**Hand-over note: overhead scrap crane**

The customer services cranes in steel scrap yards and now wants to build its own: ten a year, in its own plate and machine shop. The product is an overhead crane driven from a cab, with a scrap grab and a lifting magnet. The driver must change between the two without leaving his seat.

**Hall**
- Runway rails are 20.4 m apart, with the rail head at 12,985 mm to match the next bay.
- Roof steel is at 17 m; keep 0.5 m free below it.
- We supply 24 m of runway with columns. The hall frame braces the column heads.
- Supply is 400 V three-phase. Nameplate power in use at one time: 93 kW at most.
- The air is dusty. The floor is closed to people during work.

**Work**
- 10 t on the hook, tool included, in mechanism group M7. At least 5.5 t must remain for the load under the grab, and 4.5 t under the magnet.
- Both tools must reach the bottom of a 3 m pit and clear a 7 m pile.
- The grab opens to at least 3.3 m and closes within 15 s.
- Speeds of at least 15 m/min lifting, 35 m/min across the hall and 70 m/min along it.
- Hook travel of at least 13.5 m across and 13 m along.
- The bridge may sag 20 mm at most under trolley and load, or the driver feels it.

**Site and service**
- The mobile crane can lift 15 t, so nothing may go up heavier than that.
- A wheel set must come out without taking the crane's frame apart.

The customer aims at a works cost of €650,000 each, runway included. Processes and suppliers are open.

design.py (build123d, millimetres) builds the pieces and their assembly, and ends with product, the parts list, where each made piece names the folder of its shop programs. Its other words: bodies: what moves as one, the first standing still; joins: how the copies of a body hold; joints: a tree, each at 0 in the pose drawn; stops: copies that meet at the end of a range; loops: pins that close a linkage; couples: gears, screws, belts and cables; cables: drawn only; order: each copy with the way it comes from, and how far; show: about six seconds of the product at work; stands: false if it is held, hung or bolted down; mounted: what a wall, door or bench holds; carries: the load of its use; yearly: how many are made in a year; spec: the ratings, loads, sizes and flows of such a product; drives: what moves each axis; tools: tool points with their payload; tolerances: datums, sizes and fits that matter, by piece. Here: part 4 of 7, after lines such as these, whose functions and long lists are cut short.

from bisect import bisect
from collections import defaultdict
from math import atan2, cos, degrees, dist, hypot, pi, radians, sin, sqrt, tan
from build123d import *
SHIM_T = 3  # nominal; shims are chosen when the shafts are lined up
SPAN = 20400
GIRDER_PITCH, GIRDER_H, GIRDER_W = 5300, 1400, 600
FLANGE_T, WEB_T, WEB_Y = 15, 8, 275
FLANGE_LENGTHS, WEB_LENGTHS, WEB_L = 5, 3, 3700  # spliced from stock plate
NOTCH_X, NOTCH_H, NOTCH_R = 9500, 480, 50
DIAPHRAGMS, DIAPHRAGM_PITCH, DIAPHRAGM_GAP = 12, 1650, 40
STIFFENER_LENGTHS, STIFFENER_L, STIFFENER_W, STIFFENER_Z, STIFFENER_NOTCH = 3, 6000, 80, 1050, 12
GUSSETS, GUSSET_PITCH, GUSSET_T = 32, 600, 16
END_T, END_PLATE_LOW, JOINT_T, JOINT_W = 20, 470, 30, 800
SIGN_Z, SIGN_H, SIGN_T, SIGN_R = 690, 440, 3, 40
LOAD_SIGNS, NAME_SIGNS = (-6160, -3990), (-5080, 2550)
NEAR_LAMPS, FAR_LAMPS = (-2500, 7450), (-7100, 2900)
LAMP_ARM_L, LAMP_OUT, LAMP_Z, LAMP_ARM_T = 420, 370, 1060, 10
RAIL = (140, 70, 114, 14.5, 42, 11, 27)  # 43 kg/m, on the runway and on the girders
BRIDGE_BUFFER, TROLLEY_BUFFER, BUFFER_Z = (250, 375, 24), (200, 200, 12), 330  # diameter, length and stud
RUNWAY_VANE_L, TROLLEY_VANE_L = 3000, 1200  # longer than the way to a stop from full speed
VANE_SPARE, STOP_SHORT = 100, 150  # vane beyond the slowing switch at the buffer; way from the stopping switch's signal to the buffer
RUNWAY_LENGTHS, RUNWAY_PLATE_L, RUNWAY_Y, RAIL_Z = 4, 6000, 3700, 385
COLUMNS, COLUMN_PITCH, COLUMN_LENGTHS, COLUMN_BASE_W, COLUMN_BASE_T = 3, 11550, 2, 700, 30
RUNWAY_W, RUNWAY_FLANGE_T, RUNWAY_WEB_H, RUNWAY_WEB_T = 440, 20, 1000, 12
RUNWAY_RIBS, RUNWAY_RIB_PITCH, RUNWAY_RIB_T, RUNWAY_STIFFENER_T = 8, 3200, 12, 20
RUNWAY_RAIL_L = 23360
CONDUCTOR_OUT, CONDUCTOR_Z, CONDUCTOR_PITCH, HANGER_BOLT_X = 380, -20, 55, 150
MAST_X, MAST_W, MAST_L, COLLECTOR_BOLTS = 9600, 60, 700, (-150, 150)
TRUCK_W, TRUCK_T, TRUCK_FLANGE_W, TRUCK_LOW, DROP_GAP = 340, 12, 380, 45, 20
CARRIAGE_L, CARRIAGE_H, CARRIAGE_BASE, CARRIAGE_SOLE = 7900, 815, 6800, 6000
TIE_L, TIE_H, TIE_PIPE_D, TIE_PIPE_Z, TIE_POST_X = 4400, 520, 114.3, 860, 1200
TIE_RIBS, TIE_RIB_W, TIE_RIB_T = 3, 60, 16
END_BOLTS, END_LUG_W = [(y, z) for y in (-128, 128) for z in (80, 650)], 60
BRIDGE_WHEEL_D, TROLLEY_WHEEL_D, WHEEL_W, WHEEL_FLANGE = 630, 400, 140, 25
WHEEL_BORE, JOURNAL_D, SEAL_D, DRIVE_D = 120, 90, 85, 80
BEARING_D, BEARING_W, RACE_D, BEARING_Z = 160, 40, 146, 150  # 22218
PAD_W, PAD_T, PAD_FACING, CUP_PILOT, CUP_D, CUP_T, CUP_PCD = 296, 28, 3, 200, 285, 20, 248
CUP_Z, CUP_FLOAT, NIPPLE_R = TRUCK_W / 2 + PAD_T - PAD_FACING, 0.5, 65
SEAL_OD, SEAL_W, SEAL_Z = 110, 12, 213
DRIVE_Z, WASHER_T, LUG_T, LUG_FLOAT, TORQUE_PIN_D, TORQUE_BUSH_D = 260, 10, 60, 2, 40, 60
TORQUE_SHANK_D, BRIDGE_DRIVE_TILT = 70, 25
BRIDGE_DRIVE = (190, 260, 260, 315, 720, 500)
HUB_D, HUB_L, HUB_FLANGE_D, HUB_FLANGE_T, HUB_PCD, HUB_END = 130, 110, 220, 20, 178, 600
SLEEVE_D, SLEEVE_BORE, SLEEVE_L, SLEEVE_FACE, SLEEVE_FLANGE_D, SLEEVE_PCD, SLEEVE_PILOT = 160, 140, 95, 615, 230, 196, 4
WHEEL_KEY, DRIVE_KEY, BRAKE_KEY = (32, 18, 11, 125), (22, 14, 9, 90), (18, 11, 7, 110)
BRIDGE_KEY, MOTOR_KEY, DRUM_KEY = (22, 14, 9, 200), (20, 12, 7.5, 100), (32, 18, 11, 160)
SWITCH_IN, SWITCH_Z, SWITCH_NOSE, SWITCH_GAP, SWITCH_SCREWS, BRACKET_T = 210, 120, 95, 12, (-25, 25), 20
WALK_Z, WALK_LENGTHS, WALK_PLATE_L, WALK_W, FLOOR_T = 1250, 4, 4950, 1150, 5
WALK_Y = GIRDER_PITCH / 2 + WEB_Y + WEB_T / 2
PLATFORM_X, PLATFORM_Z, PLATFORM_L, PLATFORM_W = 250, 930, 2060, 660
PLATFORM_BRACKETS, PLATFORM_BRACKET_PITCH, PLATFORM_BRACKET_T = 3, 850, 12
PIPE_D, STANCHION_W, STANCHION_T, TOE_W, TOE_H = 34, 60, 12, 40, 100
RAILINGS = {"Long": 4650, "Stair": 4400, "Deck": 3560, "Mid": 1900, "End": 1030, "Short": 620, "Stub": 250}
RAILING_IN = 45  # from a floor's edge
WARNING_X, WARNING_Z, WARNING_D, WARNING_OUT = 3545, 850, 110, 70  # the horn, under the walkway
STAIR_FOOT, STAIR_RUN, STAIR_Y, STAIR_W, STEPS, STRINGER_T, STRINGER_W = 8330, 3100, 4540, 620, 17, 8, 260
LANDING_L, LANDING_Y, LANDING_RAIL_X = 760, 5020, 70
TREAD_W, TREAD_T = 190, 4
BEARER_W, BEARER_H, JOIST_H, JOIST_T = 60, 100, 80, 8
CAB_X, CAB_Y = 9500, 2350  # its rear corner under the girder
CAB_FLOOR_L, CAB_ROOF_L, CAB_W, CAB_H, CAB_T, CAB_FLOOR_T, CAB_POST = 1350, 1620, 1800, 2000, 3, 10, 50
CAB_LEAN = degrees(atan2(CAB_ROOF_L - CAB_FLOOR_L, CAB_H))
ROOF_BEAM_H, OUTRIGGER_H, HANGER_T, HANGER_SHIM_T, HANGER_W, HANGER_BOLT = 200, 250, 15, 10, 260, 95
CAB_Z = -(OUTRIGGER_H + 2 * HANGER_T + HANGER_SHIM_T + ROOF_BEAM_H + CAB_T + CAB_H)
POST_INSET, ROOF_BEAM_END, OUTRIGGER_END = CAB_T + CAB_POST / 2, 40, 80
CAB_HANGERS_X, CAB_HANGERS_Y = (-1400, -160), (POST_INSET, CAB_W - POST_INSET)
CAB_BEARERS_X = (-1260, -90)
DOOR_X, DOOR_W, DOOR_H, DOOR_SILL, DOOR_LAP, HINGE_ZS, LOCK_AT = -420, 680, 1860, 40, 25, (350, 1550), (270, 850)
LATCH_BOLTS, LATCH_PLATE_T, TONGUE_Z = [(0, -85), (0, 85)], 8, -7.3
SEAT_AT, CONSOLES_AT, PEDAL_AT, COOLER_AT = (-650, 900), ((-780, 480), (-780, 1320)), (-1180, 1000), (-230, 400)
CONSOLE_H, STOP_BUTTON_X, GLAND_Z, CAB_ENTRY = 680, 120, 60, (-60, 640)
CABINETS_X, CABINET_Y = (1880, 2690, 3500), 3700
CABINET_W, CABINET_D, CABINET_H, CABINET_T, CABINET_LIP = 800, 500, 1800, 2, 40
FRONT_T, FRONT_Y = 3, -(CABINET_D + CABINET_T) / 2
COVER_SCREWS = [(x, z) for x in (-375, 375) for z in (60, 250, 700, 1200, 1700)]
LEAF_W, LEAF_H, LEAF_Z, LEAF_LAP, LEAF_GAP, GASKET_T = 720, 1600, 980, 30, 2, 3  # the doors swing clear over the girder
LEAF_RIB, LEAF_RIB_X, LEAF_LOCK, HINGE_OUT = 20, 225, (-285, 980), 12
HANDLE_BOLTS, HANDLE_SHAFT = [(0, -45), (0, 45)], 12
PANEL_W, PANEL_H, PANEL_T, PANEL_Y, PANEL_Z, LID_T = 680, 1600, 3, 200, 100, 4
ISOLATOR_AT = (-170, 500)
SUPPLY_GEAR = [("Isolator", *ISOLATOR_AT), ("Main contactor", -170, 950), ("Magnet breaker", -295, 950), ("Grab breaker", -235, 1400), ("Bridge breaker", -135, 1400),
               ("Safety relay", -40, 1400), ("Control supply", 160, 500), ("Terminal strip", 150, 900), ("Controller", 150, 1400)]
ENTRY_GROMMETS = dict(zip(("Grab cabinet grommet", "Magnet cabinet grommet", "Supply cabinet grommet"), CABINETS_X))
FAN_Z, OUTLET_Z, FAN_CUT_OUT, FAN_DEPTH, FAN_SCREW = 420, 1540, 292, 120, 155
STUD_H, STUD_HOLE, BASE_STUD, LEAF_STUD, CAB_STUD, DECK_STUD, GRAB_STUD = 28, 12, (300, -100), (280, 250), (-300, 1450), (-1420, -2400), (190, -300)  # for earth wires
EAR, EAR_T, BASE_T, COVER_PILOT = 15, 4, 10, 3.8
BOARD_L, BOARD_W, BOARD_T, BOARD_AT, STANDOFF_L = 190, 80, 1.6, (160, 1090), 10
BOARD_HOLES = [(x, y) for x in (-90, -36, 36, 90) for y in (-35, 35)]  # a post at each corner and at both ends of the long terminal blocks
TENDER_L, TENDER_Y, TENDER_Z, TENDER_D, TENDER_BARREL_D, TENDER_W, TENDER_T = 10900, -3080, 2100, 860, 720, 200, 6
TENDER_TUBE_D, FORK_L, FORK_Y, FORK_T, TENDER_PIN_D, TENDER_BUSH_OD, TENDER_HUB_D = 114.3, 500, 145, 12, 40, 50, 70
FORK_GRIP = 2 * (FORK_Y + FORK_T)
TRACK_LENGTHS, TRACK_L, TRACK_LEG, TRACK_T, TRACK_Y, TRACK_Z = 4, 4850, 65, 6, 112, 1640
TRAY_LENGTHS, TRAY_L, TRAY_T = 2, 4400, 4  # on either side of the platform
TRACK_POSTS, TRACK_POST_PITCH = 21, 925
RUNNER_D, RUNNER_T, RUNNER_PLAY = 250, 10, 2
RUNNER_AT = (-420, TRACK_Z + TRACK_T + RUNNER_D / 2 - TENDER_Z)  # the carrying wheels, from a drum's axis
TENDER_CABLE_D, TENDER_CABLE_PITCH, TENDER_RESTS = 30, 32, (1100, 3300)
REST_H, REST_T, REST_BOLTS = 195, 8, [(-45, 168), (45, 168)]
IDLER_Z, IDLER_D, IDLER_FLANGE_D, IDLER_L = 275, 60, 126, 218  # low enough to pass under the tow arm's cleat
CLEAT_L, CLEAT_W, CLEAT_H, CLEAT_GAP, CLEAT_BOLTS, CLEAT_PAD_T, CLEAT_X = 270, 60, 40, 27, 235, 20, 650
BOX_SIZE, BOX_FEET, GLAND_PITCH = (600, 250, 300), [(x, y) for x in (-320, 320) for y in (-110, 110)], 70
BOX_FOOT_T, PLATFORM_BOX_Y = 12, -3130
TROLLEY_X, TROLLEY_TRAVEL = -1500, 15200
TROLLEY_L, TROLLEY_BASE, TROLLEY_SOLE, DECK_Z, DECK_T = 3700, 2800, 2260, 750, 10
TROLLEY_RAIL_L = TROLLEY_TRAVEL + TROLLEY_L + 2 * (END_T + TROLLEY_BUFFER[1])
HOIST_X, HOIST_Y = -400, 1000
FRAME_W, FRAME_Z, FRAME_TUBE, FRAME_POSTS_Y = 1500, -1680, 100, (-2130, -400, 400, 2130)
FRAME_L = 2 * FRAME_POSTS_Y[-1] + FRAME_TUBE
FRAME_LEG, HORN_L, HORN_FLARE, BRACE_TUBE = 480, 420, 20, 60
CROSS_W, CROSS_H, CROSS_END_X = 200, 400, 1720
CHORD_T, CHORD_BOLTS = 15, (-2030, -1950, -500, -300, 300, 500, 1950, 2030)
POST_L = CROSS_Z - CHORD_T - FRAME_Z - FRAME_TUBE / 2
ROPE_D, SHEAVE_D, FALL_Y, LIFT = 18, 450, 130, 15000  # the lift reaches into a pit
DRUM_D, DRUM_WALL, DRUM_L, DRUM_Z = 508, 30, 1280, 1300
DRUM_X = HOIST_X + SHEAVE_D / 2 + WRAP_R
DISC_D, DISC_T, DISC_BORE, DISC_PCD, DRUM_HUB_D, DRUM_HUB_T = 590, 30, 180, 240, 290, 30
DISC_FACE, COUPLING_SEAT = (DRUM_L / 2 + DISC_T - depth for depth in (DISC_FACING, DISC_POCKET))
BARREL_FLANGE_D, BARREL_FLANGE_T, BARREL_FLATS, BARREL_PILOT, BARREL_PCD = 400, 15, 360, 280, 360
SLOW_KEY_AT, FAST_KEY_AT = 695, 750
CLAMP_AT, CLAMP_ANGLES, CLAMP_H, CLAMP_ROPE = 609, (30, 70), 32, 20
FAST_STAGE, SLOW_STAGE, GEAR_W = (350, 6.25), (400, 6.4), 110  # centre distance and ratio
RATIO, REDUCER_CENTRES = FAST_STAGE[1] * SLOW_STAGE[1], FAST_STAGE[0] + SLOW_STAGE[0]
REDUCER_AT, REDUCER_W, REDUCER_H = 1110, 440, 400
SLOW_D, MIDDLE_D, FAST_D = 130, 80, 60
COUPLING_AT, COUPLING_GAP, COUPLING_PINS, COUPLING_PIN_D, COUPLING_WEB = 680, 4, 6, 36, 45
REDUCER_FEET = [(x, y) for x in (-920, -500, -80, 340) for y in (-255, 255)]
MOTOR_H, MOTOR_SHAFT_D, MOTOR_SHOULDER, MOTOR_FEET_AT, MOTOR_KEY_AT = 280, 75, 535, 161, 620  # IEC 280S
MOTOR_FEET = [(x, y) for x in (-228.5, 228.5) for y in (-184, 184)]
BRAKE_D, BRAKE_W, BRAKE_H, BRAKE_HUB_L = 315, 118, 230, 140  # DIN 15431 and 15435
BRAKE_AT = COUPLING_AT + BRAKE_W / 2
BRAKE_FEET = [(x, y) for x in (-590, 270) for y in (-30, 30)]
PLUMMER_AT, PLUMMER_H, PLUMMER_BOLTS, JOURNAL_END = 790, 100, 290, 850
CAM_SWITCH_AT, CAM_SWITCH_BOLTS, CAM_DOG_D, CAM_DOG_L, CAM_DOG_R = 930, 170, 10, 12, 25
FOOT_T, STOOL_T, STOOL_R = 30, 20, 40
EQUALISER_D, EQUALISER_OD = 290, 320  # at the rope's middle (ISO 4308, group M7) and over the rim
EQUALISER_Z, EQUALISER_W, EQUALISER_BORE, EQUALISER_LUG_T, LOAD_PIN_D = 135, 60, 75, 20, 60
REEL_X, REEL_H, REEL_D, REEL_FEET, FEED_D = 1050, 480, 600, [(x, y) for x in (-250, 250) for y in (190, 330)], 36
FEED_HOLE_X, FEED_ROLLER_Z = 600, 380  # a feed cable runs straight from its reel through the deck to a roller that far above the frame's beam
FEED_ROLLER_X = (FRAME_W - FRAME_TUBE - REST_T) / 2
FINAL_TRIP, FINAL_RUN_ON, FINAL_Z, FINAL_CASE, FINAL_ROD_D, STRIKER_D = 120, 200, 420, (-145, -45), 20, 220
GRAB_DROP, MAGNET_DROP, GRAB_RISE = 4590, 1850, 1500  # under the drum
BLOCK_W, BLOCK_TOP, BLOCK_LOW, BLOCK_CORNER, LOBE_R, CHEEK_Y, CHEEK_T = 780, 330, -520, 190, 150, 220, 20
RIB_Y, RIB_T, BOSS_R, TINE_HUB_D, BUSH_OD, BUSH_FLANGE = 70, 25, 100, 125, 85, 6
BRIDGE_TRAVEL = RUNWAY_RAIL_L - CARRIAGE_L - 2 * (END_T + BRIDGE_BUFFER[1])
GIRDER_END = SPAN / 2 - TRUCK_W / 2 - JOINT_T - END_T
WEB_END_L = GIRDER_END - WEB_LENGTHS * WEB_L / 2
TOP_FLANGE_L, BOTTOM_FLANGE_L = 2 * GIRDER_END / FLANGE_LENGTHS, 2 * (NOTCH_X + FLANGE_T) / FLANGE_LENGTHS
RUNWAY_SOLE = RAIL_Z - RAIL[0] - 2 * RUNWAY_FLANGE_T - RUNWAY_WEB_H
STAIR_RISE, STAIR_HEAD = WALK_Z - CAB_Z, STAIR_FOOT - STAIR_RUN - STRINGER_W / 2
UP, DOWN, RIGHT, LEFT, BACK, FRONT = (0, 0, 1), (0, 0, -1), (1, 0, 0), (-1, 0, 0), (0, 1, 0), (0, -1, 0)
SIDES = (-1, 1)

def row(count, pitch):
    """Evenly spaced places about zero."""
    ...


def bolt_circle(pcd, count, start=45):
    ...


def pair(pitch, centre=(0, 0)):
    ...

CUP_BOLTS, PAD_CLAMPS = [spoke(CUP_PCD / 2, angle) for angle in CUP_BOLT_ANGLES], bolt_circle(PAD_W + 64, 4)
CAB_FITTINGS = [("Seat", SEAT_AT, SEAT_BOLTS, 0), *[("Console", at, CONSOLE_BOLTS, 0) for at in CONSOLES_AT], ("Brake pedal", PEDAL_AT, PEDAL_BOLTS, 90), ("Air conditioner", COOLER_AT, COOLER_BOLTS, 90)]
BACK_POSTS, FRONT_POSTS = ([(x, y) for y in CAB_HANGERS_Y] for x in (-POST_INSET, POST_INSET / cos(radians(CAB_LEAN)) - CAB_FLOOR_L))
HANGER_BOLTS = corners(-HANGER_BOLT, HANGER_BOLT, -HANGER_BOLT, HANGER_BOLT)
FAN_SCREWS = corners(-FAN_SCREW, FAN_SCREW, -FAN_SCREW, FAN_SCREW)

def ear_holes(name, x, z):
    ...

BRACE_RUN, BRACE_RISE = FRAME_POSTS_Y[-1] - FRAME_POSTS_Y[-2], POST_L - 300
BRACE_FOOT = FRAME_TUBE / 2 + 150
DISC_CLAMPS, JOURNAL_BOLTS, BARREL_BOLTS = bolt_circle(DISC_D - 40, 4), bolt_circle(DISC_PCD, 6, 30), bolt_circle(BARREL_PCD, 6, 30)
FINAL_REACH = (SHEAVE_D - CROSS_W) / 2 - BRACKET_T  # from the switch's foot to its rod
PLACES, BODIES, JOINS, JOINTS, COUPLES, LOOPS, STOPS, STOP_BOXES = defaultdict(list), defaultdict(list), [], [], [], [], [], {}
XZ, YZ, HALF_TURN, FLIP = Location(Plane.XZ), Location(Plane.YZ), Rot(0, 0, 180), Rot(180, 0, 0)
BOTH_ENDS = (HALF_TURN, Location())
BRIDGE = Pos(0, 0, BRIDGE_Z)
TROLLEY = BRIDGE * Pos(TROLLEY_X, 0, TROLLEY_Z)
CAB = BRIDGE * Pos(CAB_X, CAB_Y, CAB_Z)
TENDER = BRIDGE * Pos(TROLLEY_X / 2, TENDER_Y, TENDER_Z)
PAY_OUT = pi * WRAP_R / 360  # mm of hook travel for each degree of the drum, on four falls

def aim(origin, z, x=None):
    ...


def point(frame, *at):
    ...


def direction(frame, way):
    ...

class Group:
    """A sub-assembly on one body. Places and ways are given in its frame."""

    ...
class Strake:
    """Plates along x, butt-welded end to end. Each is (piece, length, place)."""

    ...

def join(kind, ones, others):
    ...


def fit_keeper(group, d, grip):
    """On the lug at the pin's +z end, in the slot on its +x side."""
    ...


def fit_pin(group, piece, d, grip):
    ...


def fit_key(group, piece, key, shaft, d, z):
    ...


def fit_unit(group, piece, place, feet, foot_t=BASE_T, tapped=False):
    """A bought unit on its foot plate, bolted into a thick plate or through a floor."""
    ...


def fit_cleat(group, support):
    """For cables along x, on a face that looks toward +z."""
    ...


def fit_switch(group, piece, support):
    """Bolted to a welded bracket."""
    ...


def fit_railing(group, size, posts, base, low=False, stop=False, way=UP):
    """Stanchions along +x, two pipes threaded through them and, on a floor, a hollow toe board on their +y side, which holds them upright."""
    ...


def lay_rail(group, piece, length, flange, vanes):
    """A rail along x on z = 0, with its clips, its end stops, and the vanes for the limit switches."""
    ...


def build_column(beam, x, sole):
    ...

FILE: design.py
def build_runway(side):
    """x runs along the hall and y points into it."""
    beam = Group(f"runway {side}", "runway", BRIDGE * Pos(side * SPAN / 2, RUNWAY_Y, 0) * Rot(0, 0, 90 * side))
    top, ribs = RAIL_Z - RAIL[0], row(RUNWAY_RIBS, RUNWAY_RIB_PITCH)
    lengths = lambda piece, place: [(piece, RUNWAY_PLATE_L, place)] * RUNWAY_LENGTHS
    sole = Strake(beam, lengths("Runway flange", Pos(0, 0, RUNWAY_SOLE + RUNWAY_FLANGE_T / 2)))
    web = Strake(beam, lengths("Runway web", Pos(0, 0, (RUNWAY_SOLE + top) / 2) * XZ), weld=[sole])
    flange = Strake(beam, lengths("Runway flange", Pos(0, 0, top - RUNWAY_FLANGE_T / 2)), weld=[web])
    beam.put_all("Runway rib", [Pos(x, 0, 0) * YZ for x in ribs], BACK, weld=[sole, web, flange])
    for s, turn in zip(SIDES, BOTH_ENDS):
        beam.put_all("Runway stiffener", [Pos(x, 0, 0) * turn * YZ for x in row(COLUMNS, COLUMN_PITCH)], (0, s, 0), weld=[sole, web, flange])
    beam.rail, beam.stops = lay_rail(beam.within(Pos(0, 0, top)), "Runway rail", RUNWAY_RAIL_L, flange, (BRIDGE_TRAVEL, CARRIAGE_BASE, RUNWAY_VANE_L) if side > 0 else None)
    beam.columns = [build_column(beam, x, sole) for x in row(COLUMNS, COLUMN_PITCH)]
    if side > 0:
        beam.put("Conductor line", Pos(0, 0, CONDUCTOR_Z), BACK)
        beam.put_all("Bolt M12x20", [aim((x + RUNWAY_RIB_T / 2 + 8, HANGER_BOLT_X, CONDUCTOR_Z), RIGHT) for x in ribs], [(30, 0, 0), (0, 120, 0), (0, 0, 1500)])
    return beam


def axle_frame(x, wheel_d):
    """On a truck whose x runs along its rail: z points inward along the axle."""
    return aim((x, 0, wheel_d / 2), BACK, RIGHT)


def weld_truck_seats(truck, length, base, wheel_d, webs):
    """The pads for the bearings' cups, and the lugs for the end plates."""
    for s, web in zip(SIDES, webs):
        truck.put_all("Bearing pad", [aim((x, s * TRUCK_W / 2, wheel_d / 2), (0, s, 0), (x, 0, 0)) for x in row(2, base)], (0, s, 0), 200, weld=web)
        for end in SIDES:
            truck.put_all("End lug", [Pos(end * (length - END_T) / 2, y, z) * YZ for y, z in END_BOLTS if s * y > 0], (end, 0, 0), 200, weld=web)


def fit_wheel(fixed, body, wheel, axle, end):
    """In the axle's frame. The wheel set is pressed together on the bench and rolled in from that end of the truck; the cups then go over its bearings."""
    bench = Group(f"wheel set {len(PLACES['Wheel key']) + 1}", body, fixed.frame)
    pin = bench.put(axle)
    fit_key(bench, "Wheel key", WHEEL_KEY, pin, WHEEL_BORE, 0)
    wheel = bench.put(wheel, travel=900, press=pin)
    for turn in (Location(), FLIP):
        moving = bench.within(turn)
        moving.put("Labyrinth spacer", travel=600)
        moving.step([moving.copy("Wheel bearing inner", Pos(0, 0, BEARING_Z), press=pin), fixed.copy("Wheel bearing outer", turn * Pos(0, 0, BEARING_Z))], UP, 600)
    fixed.take(bench, (end, 0, 0), 1000)
    for turn, sealed in ((Location(), axle != "Idle axle"), (FLIP, False)):
        still = fixed.within(turn)
        cup = still.put("Seal cup" if sealed else "Blind cup", travel=600)
        still.bolts(16, 40, CUP_BOLTS, CUP_Z + CUP_T)
        still.put("Grease nipple", Pos(NIPPLE_R, 0, SEAL_Z + SEAL_W if sealed else CUP_Z + CUP_T), travel=30)
        if sealed:
            still.put("Shaft seal", Pos(0, 0, SEAL_Z), travel=600, press=cup)
    return wheel, pin


def fit_gear_motor(fixed, body, name, size, key, axle, turn):
    turning = fixed.within(body=body)
    anchor = fixed.within(Pos((turn * Pos(size[5], 0, 0)).position) * Rot(0, 0, -90))
    anchor.put("Torque pin", way=DOWN, travel=600)
    fit_keeper(anchor.within(FLIP), TORQUE_SHANK_D, TRUCK_W)
    fit_key(turning, *key, axle, DRIVE_D, DRIVE_Z + size[1] / 2)
    unit = [fixed.copy(f"{name} gear motor", Pos(0, 0, DRIVE_Z) * turn), turning.copy(f"{name} hollow shaft", Pos(0, 0, DRIVE_Z))]
    fixed.step(unit, UP, 400)
    fixed.put("Torque bush", turn * Pos(size[5], 0, DRIVE_Z - LUG_FLOAT), travel=100, press=unit[0])
    fit_end_washer(fixed.within(turn * Pos(size[5], 0, DRIVE_Z + LUG_T + LUG_FLOAT)))
    return unit


def fit_end_washer(group):
    group.put("End washer", Pos(0, 0, WASHER_T / 2), travel=100)
    group.bolts(20, 40, [(0, 0)], WASHER_T)


def bolt_coupling(group):
    """From the sleeve's side."""
    group.within(FLIP).ring_bolts(16, 40, bolt_circle(SLEEVE_PCD, 4), HUB_FLANGE_T - SLEEVE_FACE, 30, -1500)


def switch_places(base, vane_l):
    """Along a truck. The outer switches reach a vane first and slow the travel; the inner ones stop it."""
    slow = base / 2 - SWITCH_IN
    return sorted(s * x for s in SIDES for x in (slow, slow - vane_l + VANE_SPARE + STOP_SHORT))


def fit_switches(truck, base, vane_l, web):
    for x in switch_places(base, vane_l):
        fit_switch(truck.within(Pos(x, -TRUCK_W / 2, SWITCH_Z) * XZ), "Limit switch", web)


def fit_truck_ends(truck, length, piece, buffer):
    buffers = []
    for turn in BOTH_ENDS:
        end = truck.within(turn * Pos(length / 2, 0, 0) * YZ)
        end.put(piece, Pos(0, 0, END_T / 2), travel=100)
        end.bolts(20, 40, END_BOLTS, END_T)
        buffers.append(end.put(buffer, Pos(0, BUFFER_Z, END_T), travel=100))
    return buffers


def build_carriage(side, rail):
    hand = "right" if side > 0 else "left"
    truck = Group(f"{hand} end carriage", "bridge", BRIDGE * Pos(side * SPAN / 2, 0, RAIL_Z) * Rot(0, 0, 90 * side))
    sole = truck.put("Carriage sole", Pos(0, 0, TRUCK_LOW - FLANGE_T / 2))
    stations = [s * x for s in SIDES for x in ((TIE_L + TRUCK_T) / 2, GIRDER_PITCH / 2 + WEB_Y)]
    webs = []
    for s in SIDES:
        upright = Pos(0, s * (TRUCK_W - TRUCK_T) / 2, 0)
        left, right = (("Carriage drive web" if end == side else "Carriage web", (CARRIAGE_L - TIE_L) / 2, upright * turn * XZ) for end, turn in zip(SIDES, BOTH_ENDS))
        webs.append(Strake(truck, [left, ("Tie web", TIE_L, upright * XZ), right], weld=[sole]))
    truck.put_all("Carriage diaphragm", [Pos(x, 0, (TRUCK_LOW + CARRIAGE_H) / 2) * YZ for x in stations], weld=[sole, *webs])
    tie = truck.put("Tie top", Pos(0, 0, TIE_H + FLANGE_T / 2), weld=webs)
    truck.put_all("Carriage top", [Pos(x, 0, CARRIAGE_H + FLANGE_T / 2) for x in row(2, (CARRIAGE_L + TIE_L) / 2)], weld=webs)
    truck.put_all("Tie rib", [Pos(x, TRUCK_W / 2, 0) * YZ for x in row(TIE_RIBS, TIE_POST_X)], BACK, weld=[sole, webs[1], tie])
    truck.joints = truck.put_all("Joint plate", [Pos(x, (TRUCK_W + JOINT_T) / 2, -RAIL_Z) * XZ for x in row(2, GIRDER_PITCH)], BACK, weld=webs[1])
    for x, joint in zip(row(2, GIRDER_PITCH), truck.joints):
        truck.put("Shear bar", Pos(x, (TRUCK_W + END_T) / 2 + JOINT_T, -RAIL_Z) * XZ, BACK, weld=joint)
    weld_truck_seats(truck, CARRIAGE_L, CARRIAGE_BASE, BRIDGE_WHEEL_D, webs)
    conduit = Group(f"{hand} tie pipe", "bridge", truck.frame)
    posts = conduit.put_all("Tie post", [Pos(s * TIE_POST_X, 0, TIE_H + FLANGE_T) * YZ for s in SIDES], weld=tie)
    conduit.put("Tie pipe", aim((200 - TIE_L / 2, 0, TIE_PIPE_Z), RIGHT), RIGHT, TIE_L, weld=posts)
    truck.take(conduit)
    for end, driven in ((-side, False), (side, True)):
        body = f"{hand} {'driven' if driven else 'idle'} wheel"
        hub = truck.within(axle_frame(end * CARRIAGE_BASE / 2, BRIDGE_WHEEL_D))
        wheel, axle = fit_wheel(hub, body, "Bridge wheel" if side > 0 else "Wide bridge wheel", "Bridge axle" if driven else "Idle axle", end)
        hub.joint(body, "hinge", body)
        COUPLES.append({"follows": body, "drive": "bridge", "between": [wheel, rail.plate_at(hub.frame)], "friction": True})
        if driven:
            truck.drive = fit_gear_motor(hub, body, "Bridge", BRIDGE_DRIVE, ("Bridge key", BRIDGE_KEY), axle, BOTH_ENDS[side > 0] * Rot(0, 0, -side * BRIDGE_DRIVE_TILT))
            fit_end_washer(hub.within(Pos(0, 0, DRIVE_Z + BRIDGE_DRIVE[1]), body))
    if side > 0:
        fit_switches(truck, CARRIAGE_BASE, RUNWAY_VANE_L, webs[0])
    truck.buffers = fit_truck_ends(truck, CARRIAGE_L, "Carriage end", "Bridge buffer")
    return truck


def build_girder(name, turn):
    """y points toward the other girder. Splices are butt welds. Under the rail the web is bevelled and welded right through
    to the top flange, and that seam is tested by ultrasound (bevel simplified); the other seams are fillets."""
    girder = Group(f"{name} girder", "bridge", BRIDGE * turn * Pos(0, -GIRDER_PITCH / 2, 0))
    girder.top = Strake(girder, [("Top flange", TOP_FLANGE_L, Pos(0, 0, GIRDER_H - FLANGE_T / 2))] * FLANGE_LENGTHS)
    stations = [Pos(x, 0, 0) * YZ for x in row(DIAPHRAGMS, DIAPHRAGM_PITCH)]
    walls = girder.put_all("Diaphragm", stations, DOWN, weld=girder.top)
    girder.webs = []
    for s in SIDES:
        panel, upright = Group(f"{name} web {s}", "bridge", girder.frame), Pos(0, s * WEB_Y, 0)
        left, right = (("Girder end web", WEB_END_L, upright * end * XZ) for end in BOTH_ENDS)
        web = Strake(panel, [left, *[("Girder web", WEB_L, upright * XZ)] * WEB_LENGTHS, right], weld=[girder.top])
        Strake(panel, [("Web stiffener", STIFFENER_L, upright * Pos(0, -s * (WEB_T + STIFFENER_W) / 2, STIFFENER_Z))] * STIFFENER_LENGTHS, (0, -s, 0), [web])
        girder.take(panel, (0, s, 0))
        JOINS.extend([wall, web.plate_at(girder.frame * station), "weld"] for wall, station in zip(walls, stations))
        girder.webs.append(web)
    ends = [[web.names[i] for web in girder.webs] for i in (0, -1)]
    girder.notches = [girder.put("Notch flange", end * XZ, DOWN, weld=webs) for end, webs in zip(BOTH_ENDS, ends)]
    girder.sole = Strake(girder, [("Bottom flange", BOTTOM_FLANGE_L, Pos(0, 0, FLANGE_T / 2))] * FLANGE_LENGTHS, DOWN, girder.webs)
    for s, i, notch, webs in zip(SIDES, (0, -1), girder.notches, ends):
        join("weld", [notch], [girder.sole.names[i]])
        girder.put("Girder end plate", Pos(s * (GIRDER_END + END_T / 2), 0, 0) * YZ, (s, 0, 0), weld=[girder.top, notch, *webs])
    girder.put_all("Flange gusset", [Pos(x, WEB_Y + WEB_T / 2, GIRDER_H - FLANGE_T) * YZ for x in row(GUSSETS, GUSSET_PITCH)], BACK, weld=[girder.webs[1], girder.top])
    girder.rail, girder.stops = lay_rail(girder.within(Pos(0, WEB_Y, GIRDER_H)), "Trolley rail", TROLLEY_RAIL_L, girder.top, (TROLLEY_TRAVEL, TROLLEY_BASE, TROLLEY_VANE_L) if name == "near" else None)
    return girder


def fit_lamp(group, support):
    """On an arm along +x."""
    group.put("Lamp arm", way=RIGHT, weld=support)
    group.put("Lamp", Pos(LAMP_OUT, 0, -LAMP_ARM_T / 2), DOWN)
    group.bolts(12, 30, [(LAMP_OUT, 0)], LAMP_ARM_T / 2)


def dress_near_girder(girder):
    """Signs, platform, lamps and the tender's track."""
    side, web = Group(girder.name, "bridge", BRIDGE, girder.steps), girder.webs[0]
    for piece, xs in (("Load sign", LOAD_SIGNS), ("Name sign", NAME_SIGNS)):
        side.put_all(piece, [Pos(x, -WALK_Y - SIGN_T / 2, SIGN_Z) * XZ for x in xs], FRONT, weld=web)
    platform = side.within(Pos(PLATFORM_X, -WALK_Y, PLATFORM_Z) * HALF_TURN)
    brackets = platform.put_all("Platform bracket", [Pos(x, 0, -FLOOR_T) * YZ for x in row(PLATFORM_BRACKETS, PLATFORM_BRACKET_PITCH)], BACK, weld=web)
    joists = [platform.put("Platform joist", Pos(x, PLATFORM_W / 2, -FLOOR_T - JOIST_H / 2) * XZ, BACK, weld=brackets[i:i + 2]) for i, x in enumerate(row(PLATFORM_BRACKETS - 1, PLATFORM_BRACKET_PITCH))]
    floor = platform.put("Platform floor", Pos(0, PLATFORM_W / 2, -FLOOR_T / 2), BACK, weld=[web, *brackets, *joists])
    fit_unit(side, "Platform junction box", Pos(PLATFORM_X, PLATFORM_BOX_Y, PLATFORM_Z), BOX_FEET, BOX_FOOT_T)
    for s in SIDES:
        for y, low in ((170, True), (490, False)):  # the low length lies under the tender's track
            fit_railing(platform.within(Pos(s * (PLATFORM_L / 2 - RAILING_IN), y + s * RAILINGS["Stub"] / 2, 0) * Rot(0, 0, -90 * s)), "Stub", 2, floor, low)
    fit_railing(platform.within(Pos(-RAILINGS["Mid"] / 2, PLATFORM_W - RAILING_IN, 0)), "Mid", 3, floor)
    spots, track = row(TRACK_POSTS, TRACK_POST_PITCH), side.within(Pos(0, TENDER_Y, TRACK_Z))
    posts = side.put_all("Track post", [Pos(x, TENDER_Y, GIRDER_H) * YZ for x in spots], weld=girder.top)
    angles = [Strake(track, [("Tender track", TRACK_L, turn * Pos(-TRACK_L / 2, TRACK_Y, 0) * YZ)] * TRACK_LENGTHS) for turn in BOTH_ENDS]
    JOINS.extend([post, angle.plate_at(track.frame * Pos(x, 0, 0)), "weld"] for post, x in zip(posts, spots) for angle in angles)
    for s in SIDES:
        cleat, tray = PLATFORM_X + s * CLEAT_X, []
        for middle in (cleat + s * (i + 0.5) * TRAY_L for i in range(TRAY_LENGTHS)):
            tray = [track.put("Cable tray", Pos(middle, 0, TRAY_T / 2), weld=tray + [post for post, x in zip(posts, spots) if abs(x - middle) < TRAY_L / 2])]
        fit_cleat(track.within(Pos(cleat, 0, TRACK_LEG)), angles)
    girder.tracks = angles
    for x in NEAR_LAMPS:
        fit_lamp(side.within(Pos(x, -WALK_Y, LAMP_Z) * Rot(0, 0, -90)), web)


def dress_far_girder(girder):
    """Walkway, lamps, warning horn, the cab's outriggers and the collector's mast."""
    side, web = Group(girder.name, "bridge", BRIDGE, girder.steps), girder.webs[0]
    tail, edge, level = STAIR_HEAD - LANDING_L, WALK_Y + WALK_W, WALK_Z - FLOOR_T / 2
    plates = ["Cabinet floor" if i == WALK_LENGTHS // 2 else "Walkway floor" for i in range(WALK_LENGTHS)]
    girder.floor = Strake(side, [(piece, WALK_PLATE_L, Pos(0, WALK_Y + WALK_W / 2, level)) for piece in plates], BACK, [web])
    side.put_all("Walkway bracket", [Pos(x, WALK_Y, WALK_Z - FLOOR_T) * YZ for x in row(DIAPHRAGMS, DIAPHRAGM_PITCH)], BACK, weld=[web, girder.floor])
    landing = side.put("Landing floor", Pos(STAIR_HEAD, edge, level), BACK)
    girder.bearers = side.put_all("Landing bearer", [Pos(x, LANDING_Y, WALK_Z - FLOOR_T - BEARER_H / 2) * XZ for x in (STAIR_HEAD - BEARER_W / 2, tail + 50)], DOWN, weld=[girder.floor, landing])
    starts = [tail - i * (RAILINGS["Long"] + 10) for i in (3, 2, 1)] + [girder.floor.ends[-1] - RAILINGS["Long"]]
    for start in starts:
        fit_railing(side.within(Pos(start, edge - RAILING_IN, WALK_Z)), "Long", 4, girder.floor.plate_at(BRIDGE * Pos(start + RAILINGS["Long"] / 2, 0, 0)), stop=start == starts[2])
    fit_railing(side.within(Pos(starts[0] - RAILINGS["Stub"] - 10, edge - RAILING_IN, WALK_Z)), "Stub", 2, girder.floor.names[0])
    for s, i in zip(SIDES, (0, -1)):
        across = Pos(girder.floor.ends[i] - s * RAILING_IN, WALK_Y + (WALK_W - RAILING_IN + s * RAILINGS["End"]) / 2, WALK_Z) * Rot(0, 0, -90 * s)
        fit_railing(side.within(across), "End", 2, girder.floor.names[i])
    fit_railing(side.within(Pos(STAIR_HEAD - RAILINGS["Short"] - 30, LANDING_Y - RAILING_IN, WALK_Z)), "Short", 2, landing)
    fit_railing(side.within(Pos(tail + RAILING_IN, edge + 120 + RAILINGS["Short"], WALK_Z) * Rot(0, 0, -90)), "Short", 2, landing)
    for x in CAB_HANGERS_X:
        beam = side.put("Outrigger", Pos(CAB_X + x, CAB_Y + CAB_W + OUTRIGGER_END, -OUTRIGGER_H / 2) * XZ, DOWN, weld=girder.sole)
        side.put_all("Hanger plate", [Pos(CAB_X + x, CAB_Y + y, -OUTRIGGER_H - HANGER_T / 2) for y in CAB_HANGERS_Y], DOWN, weld=beam)
    side.put("Collector mast", Pos(MAST_X, GIRDER_PITCH / 2, NOTCH_H - MAST_L), DOWN, weld=girder.notches[0])
    for x in FAR_LAMPS:
        fit_lamp(side.within(Pos(x, edge - 200, WALK_Z - FLOOR_T - LAMP_ARM_T / 2) * Rot(0, 0, 90)), girder.floor)
    fit_switch(side.within(aim((WARNING_X, WALK_Y, WARNING_Z), BACK, LEFT)), "Warning horn", web)


def glaze(group, size, sheet):
    """In the frame of a wall whose outside is +z. Frame and pane are bonded with polyurethane."""
    window = Group(f"window of {sheet}", group.body, group.frame)
    frame = window.put(f"{size} window frame", Pos(0, 0, CAB_T), glue=sheet)
    window.put(f"{size} pane", Pos(0, 0, CAB_T / 2), DOWN, 100, glue=frame)
    group.take(window, travel=200)


def fit_latch(lock, body, thickness):
    """On the outside of a door of that thickness."""
    latch = [lock.copy("Latch plate", Location()), lock.within(body=body).copy("Latch handle", Location())]
    lock.step(latch, UP, 100)
    lock.bolts(6, 20, LATCH_BOLTS, LATCH_PLATE_T)
    lock.nuts(6, LATCH_BOLTS, -thickness)
    return latch


def build_cab():
    cab = Group("cab", "bridge", CAB)
    floor = cab.floor = cab.put("Cab floor", Pos(0, 0, -CAB_FLOOR_T / 2))
    under = cab.within(Pos(0, LANDING_Y - CAB_Y, -CAB_FLOOR_T - BEARER_H / 2))
    bearers = under.put_all("Cab bearer", [Pos(x, 0, 0) * XZ for x in CAB_BEARERS_X], DOWN, weld=floor)
    under.put("Cab cross bearer", Pos(CAB_BEARERS_X[0] + BEARER_W / 2, -BEARER_W / 2, 0) * YZ, DOWN, weld=[floor, *bearers])
    cab.put("Earth stud", Pos(*CAB_STUD, 0), weld=floor)
    lean = Rot(0, -CAB_LEAN, 0)
    back_posts = cab.put_all("Cab back post", [Pos(*p, 0) for p in BACK_POSTS], weld=floor)
    front_posts = cab.put_all("Cab front post", [Pos(*p, 0) * lean for p in FRONT_POSTS], weld=floor)
    faces = {"Side": Pos(0, CAB_T / 2, 0) * XZ, "Small": Pos(-CAB_T / 2, CAB_W / 2, 0) * YZ,
             "Front": Pos(-CAB_FLOOR_L, CAB_W / 2, 0) * lean * Pos(CAB_T / 2, 0, 0) * HALF_TURN * YZ}
    walls = {"Small": cab.put("Cab back wall", faces["Small"], RIGHT, weld=[floor, *back_posts]),
             "Front": cab.put("Cab front wall", faces["Front"], LEFT, weld=front_posts),
             "Side": cab.put("Cab window wall", faces["Side"], FRONT, weld=[floor, back_posts[0], front_posts[0]])}
    door_wall = cab.put("Cab door wall", Pos(0, CAB_W - CAB_T / 2, 0) * XZ, BACK, weld=[floor, back_posts[1], front_posts[1]])
    roof = cab.put("Cab roof", Pos(0, 0, CAB_H + CAB_T / 2), weld=[walls["Small"], walls["Side"], door_wall])
    for y, *posts in zip(CAB_HANGERS_Y, back_posts, front_posts):
        beam = cab.put("Roof beam", Pos(-CAB_ROOF_L - ROOF_BEAM_END, y, CAB_H + CAB_T + ROOF_BEAM_H / 2) * YZ, weld=[roof, *posts])
        cab.put_all("Hanger plate", [Pos(x, y, CAB_H + CAB_T + ROOF_BEAM_H + HANGER_T / 2) for x in CAB_HANGERS_X], weld=beam)
    hinge = (DOOR_X + DOOR_W / 2 + HINGE_OUT, CAB_W + HINGE_OUT)
    cab.put_all("Hinge pin half", [Pos(*hinge, z) for z in HINGE_ZS], BACK, 300, weld=door_wall)
    stop = cab.put("Door stop", Pos(hinge[0] - 2, CAB_W + 500, 50) * YZ, weld=floor)
    for x in (20, RAILINGS["Short"] + 30):
        fit_railing(cab.within(Pos(x - CAB_FLOOR_L, LANDING_Y - CAB_Y - RAILING_IN, 0)), "Short", 2, floor)
    fit_railing(cab.within(Pos(LANDING_RAIL_X, CAB_W + 120, 0) * Rot(0, 0, 90)), "Short", 2, floor)
    cab.put("Grommet", Pos(*CAB_ENTRY, CAB_H + CAB_T), press=roof)
    for piece, at, pitch, turn in sorted(CAB_FITTINGS, key=lambda fitting: -fitting[1][0]):
        place, window = Pos(*at, 0) * Rot(0, 0, turn), [(0, CAB_W / 2 - at[1], 0)] * (turn > 0) + [(-2200, 0, 0)]
        cab.put(piece, place, [(-150, 0, 0)] * (piece == "Air conditioner") + [(0, 0, 400), *window])
        cab.put_all("Bolt M10x20", [place * Pos(*p, BASE_T) for p in pair(pitch)], [(0, 0, 1300), *window])
    cab.put("Emergency stop", Pos(CONSOLES_AT[1][0] + STOP_BUTTON_X, CONSOLES_AT[1][1], CONSOLE_H), [(0, 0, 400), (-2200, 0, 0)])
    door = Group("door", "door", CAB)
    leaf = door.within(Pos(DOOR_X, CAB_W + 1 + CAB_T / 2, 0) * HALF_TURN * XZ)
    panel = leaf.put("Cab door")
    door.put_all("Hinge socket half", [Pos(*hinge, z) for z in HINGE_ZS], BACK, weld=panel)
    glaze(leaf, "Small", panel)
    lock = leaf.within(Pos(*LOCK_AT, CAB_T / 2) * HALF_TURN)
    latch = fit_latch(lock, "latch", CAB_T)
    cab.take(door, [(0, 0, 45), (0, 300, 0), (0, 0, 2500)])
    inside, spindle, by_the_window = cab.within(body="latch"), CAB.inverse() * lock.frame, [(0, -100, 0), (0, 0, 500), (0, -700, 0), (-2200, 0, 0)]
    tongue = inside.put("Latch tongue", spindle, by_the_window)
    inside.put("Bolt M6x12", spindle * Pos(0, 0, TONGUE_Z - 10) * FLIP, by_the_window)
    for size, sheet in walls.items():
        glaze(cab.within(faces[size]), size, sheet)
    cab.joint("door", "hinge", "door", (*hinge, 0), DOWN, range=[0, 90], after={"latch": 90}, lifts_off=True, holds_by=[tongue, door_wall])
    lock.joint("latch", "hinge", "latch", range=[0, 90], holds_by=latch)
    STOPS.append({"joint": "door", "at": 90, "between": [panel, stop]})
    return cab


def hang_cab(bridge, cab):
    shim_z = -OUTRIGGER_H - HANGER_T - HANGER_SHIM_T / 2
    spots = [(CAB_X + x, CAB_Y + y) for x in CAB_HANGERS_X for y in CAB_HANGERS_Y]
    holes = [(x + dx, y + dy) for x, y in spots for dx, dy in HANGER_BOLTS]
    Group("cab", "bridge", BRIDGE, cab.steps).put_all("Hanger shim", [Pos(x, y, shim_z) for x, y in spots])
    bridge.take(cab, DOWN)
    bridge.bolts(16, 65, holes, -OUTRIGGER_H)
    bridge.nuts(16, holes, shim_z - HANGER_SHIM_T / 2 - HANGER_T)


def fit_stair(bridge, floors):
    foot = Pos(STAIR_FOOT, STAIR_Y, CAB_Z)
    stair = Group("stair", "bridge", BRIDGE * foot)
    slope, offset = degrees(atan2(STAIR_RISE, STAIR_RUN)), (STAIR_W + STRINGER_T) / 2
    first = stair.put("Stair stringer", Pos(0, -offset, 0) * XZ, weld=floors)
    treads = stair.put_all("Stair tread", [Pos(-STAIR_RUN * i / STEPS, 0, STAIR_RISE * i / STEPS - TREAD_T / 2) * XZ for i in range(1, STEPS + 1)], BACK, weld=first)
    second = stair.put("Stair stringer", Pos(0, offset, 0) * XZ, BACK, weld=treads + floors)
    bridge.take(stair, [(30, 40, 30), (0, 0, 5000)])
    for s, stringer in zip(SIDES, (first, second)):
        edge = Pos(STRINGER_W / 2 - STAIR_RUN, s * (offset + (STRINGER_T + STANCHION_W) / 2), STAIR_RISE) * Rot(0, slope, 0)
        fit_railing(bridge.within(foot * edge * Pos(0, 0, -TOE_H)), "Stair", 4, stringer, low=True, way=[(0, 0, 200), (0, -s * STAIR_W / 2, 0), (-STAIR_RISE, 0, STAIR_RUN)])


def fit_cabinet_front(cabinet, name, supply):
    """The door is hung in its frame on the bench; the frame is screwed on when the cabinet has been wired."""
    face = Group(f"{name} front", cabinet.body, cabinet.frame * Pos(0, FRONT_Y - FRONT_T, 0))
    front = face.put("Cabinet front", XZ * Pos(0, 0, -FRONT_T))
    axis = (LEAF_W / 2 + HINGE_OUT, -HINGE_OUT)
    hinges = [Pos(*axis, z) for z in HINGE_ZS]
    face.put_all("Cabinet hinge pin half", [place * HALF_TURN for place in hinges], FRONT, 300, weld=front)
    stop = face.put("Cabinet door stop", Pos(axis[0] - 2, -50, LEAF_Z) * YZ * Rot(0, 0, 90), FRONT, weld=front)
    face.put("Door gasket", XZ, FRONT, glue=front)
    door = Group(f"{name} door", f"{name} door", face.frame)
    leaf = door.within(XZ * Pos(0, 0, LEAF_GAP + CABINET_T))
    sheet = leaf.put("Supply door" if supply else "Drive door", Pos(0, 0, -CABINET_T / 2))
    door.put_all("Door rib", [Pos(s * LEAF_RIB_X, LEAF_RIB / 2 - LEAF_GAP, LEAF_Z - LEAF_H / 2 + 2 * LEAF_LAP) for s in SIDES], BACK, weld=sheet)
    door.put_all("Cabinet hinge socket half", hinges, FRONT, weld=sheet)
    leaf.put("Earth stud", Pos(*LEAF_STUD, -CABINET_T) * FLIP, DOWN, weld=sheet)
    if supply:
        handle = leaf.within(Pos(*ISOLATOR_AT, 0))
        handle.put("Isolator handle")
        handle.bolts(6, 20, HANDLE_BOLTS, LATCH_PLATE_T)
        handle.nuts(6, HANDLE_BOLTS, -CABINET_T)
    else:
        for piece, z in (("Filter fan", FAN_Z), ("Outlet filter", OUTLET_Z)):
            leaf.put(piece, Pos(0, z, 0))
            leaf.put_all("Cover screw", [Pos(x, y + z, EAR_T) for x, y in FAN_SCREWS])
    lock = leaf.within(Pos(*LEAF_LOCK, 0))
    latch, spindle = fit_latch(lock, f"{name} latch", CABINET_T), Group(face.name, f"{name} latch", lock.frame, face.steps)
    face.take(door, [(0, 0, 40), (0, -300, 0)])
    face.steps[-1]["turn"] = {"at": point(face.frame, *axis, 0), "axis": UP, "angle": 80}
    tongue = spindle.put("Latch tongue", way=DOWN, travel=300)
    spindle.put("Bolt M6x12", Pos(0, 0, TONGUE_Z - 10) * FLIP, DOWN, 300)
    cabinet.take(face, FRONT)
    cabinet.within(Pos(0, FRONT_Y - FRONT_T, 0) * XZ).put_all("Cover screw", [Pos(*p, 0) for p in COVER_SCREWS])
    face.joint(door.body, "hinge", door.body, (*axis, 0), UP, range=[0, 90], after={spindle.body: 90}, lifts_off=True, holds_by=[tongue, front])
    lock.joint(spindle.body, "hinge", spindle.body, range=[0, 90], holds_by=latch)
    STOPS.append({"joint": door.body, "at": 90, "between": [sheet, stop]})

def build_cabinet(x, panel, gear, floor):
    cabinet = Group(f"cabinet {x}", "bridge", BRIDGE * Pos(x, CABINET_Y, WALK_Z + LID_T))
    base = cabinet.put("Cabinet base", Pos(0, 0, -LID_T / 2), weld=floor)
    cabinet.put("Earth stud", Pos(*BASE_STUD, 0), weld=base)
    cabinet.put(list(ENTRY_GROMMETS)[CABINETS_X.index(x)], press=base)
    shell = cabinet.put("Cabinet shell", weld=base)
    back = Group(f"panel {x}", "bridge", cabinet.frame)
    sheet = back.put(panel, weld=shell)
    back.put_all("Clinch nut", [aim((across, PANEL_Y + PANEL_T / 2, up), BACK) for unit in gear for across, up in ear_holes(*unit)], BACK, 100, press=sheet)
    cabinet.take(back, FRONT)
    cabinet.put("Cabinet roof", Pos(0, -10, CABINET_H + LID_T / 2), weld=shell)
    face = cabinet.within(Pos(0, PANEL_Y - PANEL_T / 2, 0) * XZ)
    for name, across, up in gear:
        face.put(name, Pos(across, up, 0))
        face.bolts(6, 12, ear_holes(name, across, up), EAR_T)
    if gear is SUPPLY_GEAR:
        board = face.within(Pos(*BOARD_AT, 0))
        board.put_all("Standoff", [Pos(*p, 0) for p in BOARD_HOLES])
        board.put("Signal board", Pos(0, 0, STANDOFF_L))
        board.put_all("Board screw", [Pos(*p, STANDOFF_L + BOARD_T) for p in BOARD_HOLES])
    fit_cabinet_front(cabinet, f"cabinet {CABINETS_X.index(x) + 1}", gear is SUPPLY_GEAR)
    return cabinet


def fit_tender_hub(axle, body, rims, half, barrel=None):
    """Two discs on a bushed hub, on a pin through the fork."""
    spool, shoulder = Group(body, body, axle.frame), FORK_Y - BUSH_FLANGE - 1
    held = [spool.put("Tender hub", Pos(0, 0, -shoulder))]
    first = spool.put(rims, Pos(0, 0, -half), DOWN, weld=held)
    if barrel:
        held.append(spool.put(barrel, Pos(0, 0, -TENDER_W / 2), weld=first))
    spool.put(rims, Pos(0, 0, half), weld=held)
    for end in (Location(), FLIP):
        spool.within(end).put("Tender bush", Pos(0, 0, shoulder), press=held[0])
    axle.take(spool, LEFT)
    fit_pin(axle, "Tender pin", TENDER_PIN_D, FORK_GRIP)
    axle.joint(body, "hinge", body)
    return first


def fit_cable_roller(rest):
    body = f"cable roller {len(PLACES['Cable roller']) + 1}"
    rest.step([rest.copy("Roller bracket", Location()), rest.within(body=body).copy("Cable roller", aim((0, IDLER_Z, 0), RIGHT))], UP, 100)
    rest.bolts(10, 20, REST_BOLTS, REST_T / 2 + BASE_T)
    rest.joint(body, "hinge", body, (0, IDLER_Z, 0), direction(rest.frame.inverse(), BACK))


def build_tender(tracks):
    """Two drums on a long tube, which runs on wheels of its own. The cables lie round the drums and turn them, so it goes at half the trolley's speed."""
    tender = Group("cable tender", "tender", TENDER)
    middle = tender.put("Tender yoke", YZ)
    for track, hand, turn in zip(tracks, ("left", "right"), BOTH_ENDS):
        half = tender.within(turn)
        tube = half.put("Tender tube", aim((FORK_T / 2, 0, 0), RIGHT), RIGHT, weld=middle)
        half.put_all("Cable rest", [Pos(x, 0, 0) * YZ for x in TENDER_RESTS], RIGHT, TENDER_L / 2, weld=tube)
        yoke = half.put("Tender yoke", Pos(TENDER_L / 2 - FORK_L - FORK_T / 2, 0, 0) * YZ, RIGHT, weld=tube)
        fork = half.within(Pos(TENDER_L / 2, 0, 0) * XZ)
        fork.put_all("Tender fork", [Pos(0, 0, z) for z in row(2, FORK_GRIP - FORK_T)], RIGHT, weld=yoke)
        wheel = fit_tender_hub(fork.within(Pos(*RUNNER_AT, 0) * Rot(0, 0, 90)), f"{hand} tender wheels", "Tender wheel", TRACK_Y + TRACK_T + RUNNER_PLAY + RUNNER_T / 2)
        fit_tender_hub(fork.within(HALF_TURN), f"{hand} tender drum", "Tender disc", (TENDER_W + TENDER_T) / 2, "Tender barrel")
        COUPLES.append({"follows": f"{hand} tender wheels", "drive": "tender", "between": [wheel, track.plate_at(fork.frame * Pos(*RUNNER_AT, 0))], "friction": True})
        for x in TENDER_RESTS:
            fit_cable_roller(half.within(Pos(x, 0, 0) * YZ))
    return tender


def build_hanging_frame():
    frame = Group("hanging frame", "trolley", TROLLEY * Pos(HOIST_X, 0, FRAME_Z))
    half = FRAME_TUBE / 2
    beams = [frame.put("Frame beam", Pos(-FRAME_W / 2, FRAME_L / 2, 0) * XZ)]
    bars = frame.put_all("Frame crossbar", [Pos(half - FRAME_W / 2, y, 0) * YZ for y in FRAME_POSTS_Y], RIGHT, weld=beams)
    beams.append(frame.put("Frame beam", Pos(FRAME_W / 2, FRAME_L / 2, 0) * XZ, RIGHT, weld=bars))
    for turn, beam in zip(BOTH_ENDS, beams):
        side = frame.within(turn * Pos(FRAME_W / 2, 0, 0))
        posts = side.put_all("Frame post", [Pos(0, y, half) for y in FRAME_POSTS_Y], weld=beam)
        side.put("Frame chord", Pos(0, 0, half + POST_L + CHORD_T / 2), weld=posts)
        flare = Rot(0, -HORN_FLARE, 0) * FLIP * HALF_TURN
        for s, braced in zip(SIDES, (posts[:2], posts[2:])):
            side.put("Frame brace", aim((half + BRACE_TUBE / 2, s * FRAME_POSTS_Y[-2], BRACE_FOOT), (0, s * BRACE_RUN, BRACE_RISE), RIGHT), RIGHT, weld=braced)
            leg = side.put("Frame leg", Pos(0, s * FRAME_POSTS_Y[-1], -half - FRAME_LEG), DOWN, weld=beam)
            side.put("Frame horn", Pos(0, s * FRAME_POSTS_Y[-1], -half - FRAME_LEG) * flare, DOWN, weld=leg)
            side.put("Frame horn", Pos(0, s * FRAME_POSTS_Y[-2], -half) * flare, DOWN, weld=beam)
    for s in SIDES:
        rest = frame.within(Pos(FEED_ROLLER_X, s * HOIST_Y, FEED_ROLLER_Z - IDLER_Z) * YZ)
        rest.put("Frame cable guide", way=DOWN, travel=500, weld=beams[1])
        fit_cable_roller(rest)
    return frame


def hoist_frame(side, x=0):
    """On a shaft of a hoist: z points outward along it, and x to the left."""
    return aim((DRUM_X + x, side * HOIST_Y, DRUM_Z), (0, side, 0), LEFT)


def build_drum(load, side):
    body = f"{load} drum"
    drum = Group(body, body, TROLLEY * hoist_frame(side))
    grooved = Group(body, body, TROLLEY * aim((DRUM_X, side * HOIST_Y, DRUM_Z), BACK, LEFT), drum.steps)
    drum.shell = grooved.put("Right hand drum")
    halves = [drum.shell, grooved.put("Left hand drum", way=DOWN, weld=drum.shell)]
    for end, piece, half in zip((Location(), FLIP), ("Coupling disc", "Drum disc"), halves[::side]):
        drum.within(end).put(piece, Pos(0, 0, (DRUM_L + DISC_T) / 2), weld=half)
    idle = drum.within(FLIP)
    journal = idle.put("Drum journal", Pos(0, 0, DISC_FACE))
    idle.bolts(20, 55, JOURNAL_BOLTS, DISC_FACE + DRUM_HUB_T)
    for angle in CLAMP_ANGLES:
        seat = grooved.within(Rot(0, 0, angle) * Pos(DRUM_D / 2, 0, 0) * YZ)
        seat.put_all("Rope clamp", [Pos(0, s * CLAMP_AT, 0) for s in SIDES])
        seat.bolts(16, 50, [(0, s * CLAMP_AT) for s in SIDES], CLAMP_H)
    fixed = Group(body, "trolley", TROLLEY * Pos(DRUM_X, side * HOIST_Y, DRUM_Z) * BOTH_ENDS[side > 0], drum.steps)
    idle.step([fixed.copy("Plummer block", Pos(0, -PLUMMER_AT, 0)), idle.copy("Plummer inner ring", Pos(0, 0, PLUMMER_AT - 40), press=journal)], UP, 300)
    idle.step([fixed.copy("Cam switch", Pos(0, -CAM_SWITCH_AT, -PLUMMER_H)), idle.copy("Cam switch shaft", Pos(0, 0, JOURNAL_END))], UP, 300)
    return drum


def fit_hoist(trolley, load, side):
    """Drum, brake and motor go onto their shims from above; the reducer slides into all three from the side."""
    rotor, idler, fast = f"{load} motor", f"{load} middle shaft", TROLLEY * hoist_frame(side, -REDUCER_CENTRES)
    bed = trolley.within(Pos(DRUM_X, side * HOIST_Y, DRUM_Z))
    drum = build_drum(load, side)
    bed.put("Plummer shim", BOTH_ENDS[side > 0] * Pos(0, -PLUMMER_AT, -PLUMMER_H - SHIM_T / 2))
    bed.put_all("Motor shim", [Pos(x - REDUCER_CENTRES, side * MOTOR_FEET_AT, -MOTOR_H - SHIM_T / 2) for x, _ in MOTOR_FEET[::2]])
    bed.put("Brake shim", Pos(-REDUCER_CENTRES, side * BRAKE_AT, -BRAKE_H - SHIM_T / 2))
    trolley.take(drum)
    bed.bolts(20, 55, pair(PLUMMER_BOLTS, (0, -side * PLUMMER_AT)), FOOT_T - PLUMMER_H)
    bed.bolts(10, 30, pair(CAM_SWITCH_BOLTS, (0, -side * CAM_SWITCH_AT)), BASE_T - PLUMMER_H)
    bed.put("Thruster brake", Pos(-REDUCER_CENTRES, side * BRAKE_AT, 0))
    bed.bolts(16, 40, [(x - REDUCER_CENTRES, y + side * BRAKE_AT) for x, y in BRAKE_FEET], 20 - BRAKE_H)
    motor = Group(rotor, rotor, fast)
    unit = [bed.copy("Hoist motor", Pos(-REDUCER_CENTRES, side * MOTOR_SHOULDER, 0) * BOTH_ENDS[side > 0]), motor.copy("Motor shaft", Location())]
    motor.step(unit, UP, 100)
    fit_key(motor, "Motor key", MOTOR_KEY, unit[1], MOTOR_SHAFT_D, MOTOR_KEY_AT)
    motor.put("Motor coupling", Pos(0, 0, COUPLING_AT - COUPLING_GAP), press=unit[1])
    trolley.take(motor)
    for x, y in MOTOR_FEET:
        bed.put("Bolt M20x55", Pos(x - REDUCER_CENTRES, y + side * MOTOR_FEET_AT, FOOT_T - MOTOR_H), [(0, 0, 60), (x / 3, 0, 0), (0, 0, 1500)])
    reducer = Group(f"{load} reducer", rotor, fast)
    slow = Group(reducer.name, drum.body, drum.frame, reducer.steps)
    shafts = [reducer.copy("Fast shaft", Location()), slow.copy("Slow shaft", Location()),
              trolley.within(body=idler).copy("Middle shaft", hoist_frame(side, -SLOW_STAGE[0]))]
    case = bed.copy("Reducer", Pos(0, side * REDUCER_AT, 0))
    reducer.step([case, *shafts], UP, 100)
    fit_key(slow, "Drum key", DRUM_KEY, shafts[1], SLOW_D, SLOW_KEY_AT)
    slow.step([slow.copy("Drum hub", Location(), press=shafts[1]), slow.copy("Barrel housing", Location())], DOWN, 1500)
    fit_key(reducer, "Brake key", BRAKE_KEY, shafts[0], FAST_D, FAST_KEY_AT)
    reducer.put("Brake drum", Pos(0, 0, COUPLING_AT), DOWN, press=shafts[0])
    trolley.take(reducer, (0, side, 0))
    bed.bolts(20, 50, [(x, y + side * REDUCER_AT) for x, y in REDUCER_FEET], FOOT_T - REDUCER_H)
    trolley.within(hoist_frame(side), drum.body).ring_bolts(16, 40, BARREL_BOLTS, COUPLING_SEAT + BARREL_FLANGE_T, 160, 1500 * side)
    rise = GRAB_RISE if load == "grab" else 0
    bed.joint(drum.body, "hinge", drum.body, axis=FRONT, range=[-rise / PAY_OUT, (LIFT - rise) / PAY_OUT])
    bed.joint(idler, "hinge", idler, (-SLOW_STAGE[0], 0, 0), FRONT)
    bed.joint(rotor, "hinge", rotor, (-REDUCER_CENTRES, 0, 0), FRONT)
    trolley.joint(f"{load} hoist", "cord", f"{load} block", (HOIST_X - SHEAVE_D / 2, side * HOIST_Y - EQUALISER_D / 2, EQUALISER_Z), DOWN, range=[-rise, LIFT - rise])
    COUPLES.append({"follows": idler, "drive": drum.body, "ratio": -SLOW_STAGE[1], "between": [shafts[2], shafts[1]], "unit": True})
    COUPLES.append({"follows": rotor, "drive": idler, "ratio": -FAST_STAGE[1], "between": [shafts[0], shafts[2]], "unit": True})
    COUPLES.append({"follows": f"{load} hoist", "drive": drum.body, "ratio": PAY_OUT, "drum": drum.shell})
    reel = trolley.within(Pos(REEL_X, side * HOIST_Y, DECK_Z + REEL_H) * BOTH_ENDS[side > 0])
    reel.step([reel.copy("Reel stand", Location()), reel.within(body=f"{load} reel").copy("Reel drum", aim((0, 0, 0), BACK, RIGHT))], UP, 1500)
    reel.bolts(12, 45, REEL_FEET, 15 - REEL_H)
    reel.nuts(12, REEL_FEET, -REEL_H - DECK_T)
    trolley.joint(f"{load} reel", "hinge", f"{load} reel", (REEL_X, side * HOIST_Y, DECK_Z + REEL_H), FRONT)
    COUPLES.append({"follows": f"{load} reel", "drive": f"{load} hoist", "ratio": 360 / (pi * (REEL_D + FEED_D)), "cable": True})
    return unit


def final_limit_frame(side):
    """On the side of the equalisers' cross girder, over the outer cheek of a block."""
    return Pos(HOIST_X + (CROSS_W - SHEAVE_D) / 2, side * (HOIST_Y + CHEEK_Y + CHEEK_T / 2), FINAL_Z) * YZ


def fit_final_limit(trolley, load, side, girder):
    name, body, seat = load.capitalize(), f"{load} striker", trolley.within(final_limit_frame(side))
    rod = point(final_limit_frame(side), 0, -FINAL_Z, BRACKET_T + FINAL_REACH)
    seat.put("Switch bracket", Pos(0, 0, BRACKET_T / 2), travel=100, weld=girder)
    seat.step([seat.copy(f"{name} final limit", Pos(0, 0, BRACKET_T)), trolley.within(body=body).copy(f"{name} striker", Pos(*rod))], [(0, 0, 100), (0, -1500, 0)], 0)
    seat.bolts(6, 40, [(0, z) for z in SWITCH_SCREWS], BRACKET_T + 30)
    trolley.joint(body, "slide", body, (*rod[:2], FINAL_Z), range=[0, FINAL_RUN_ON], holds_by="load")
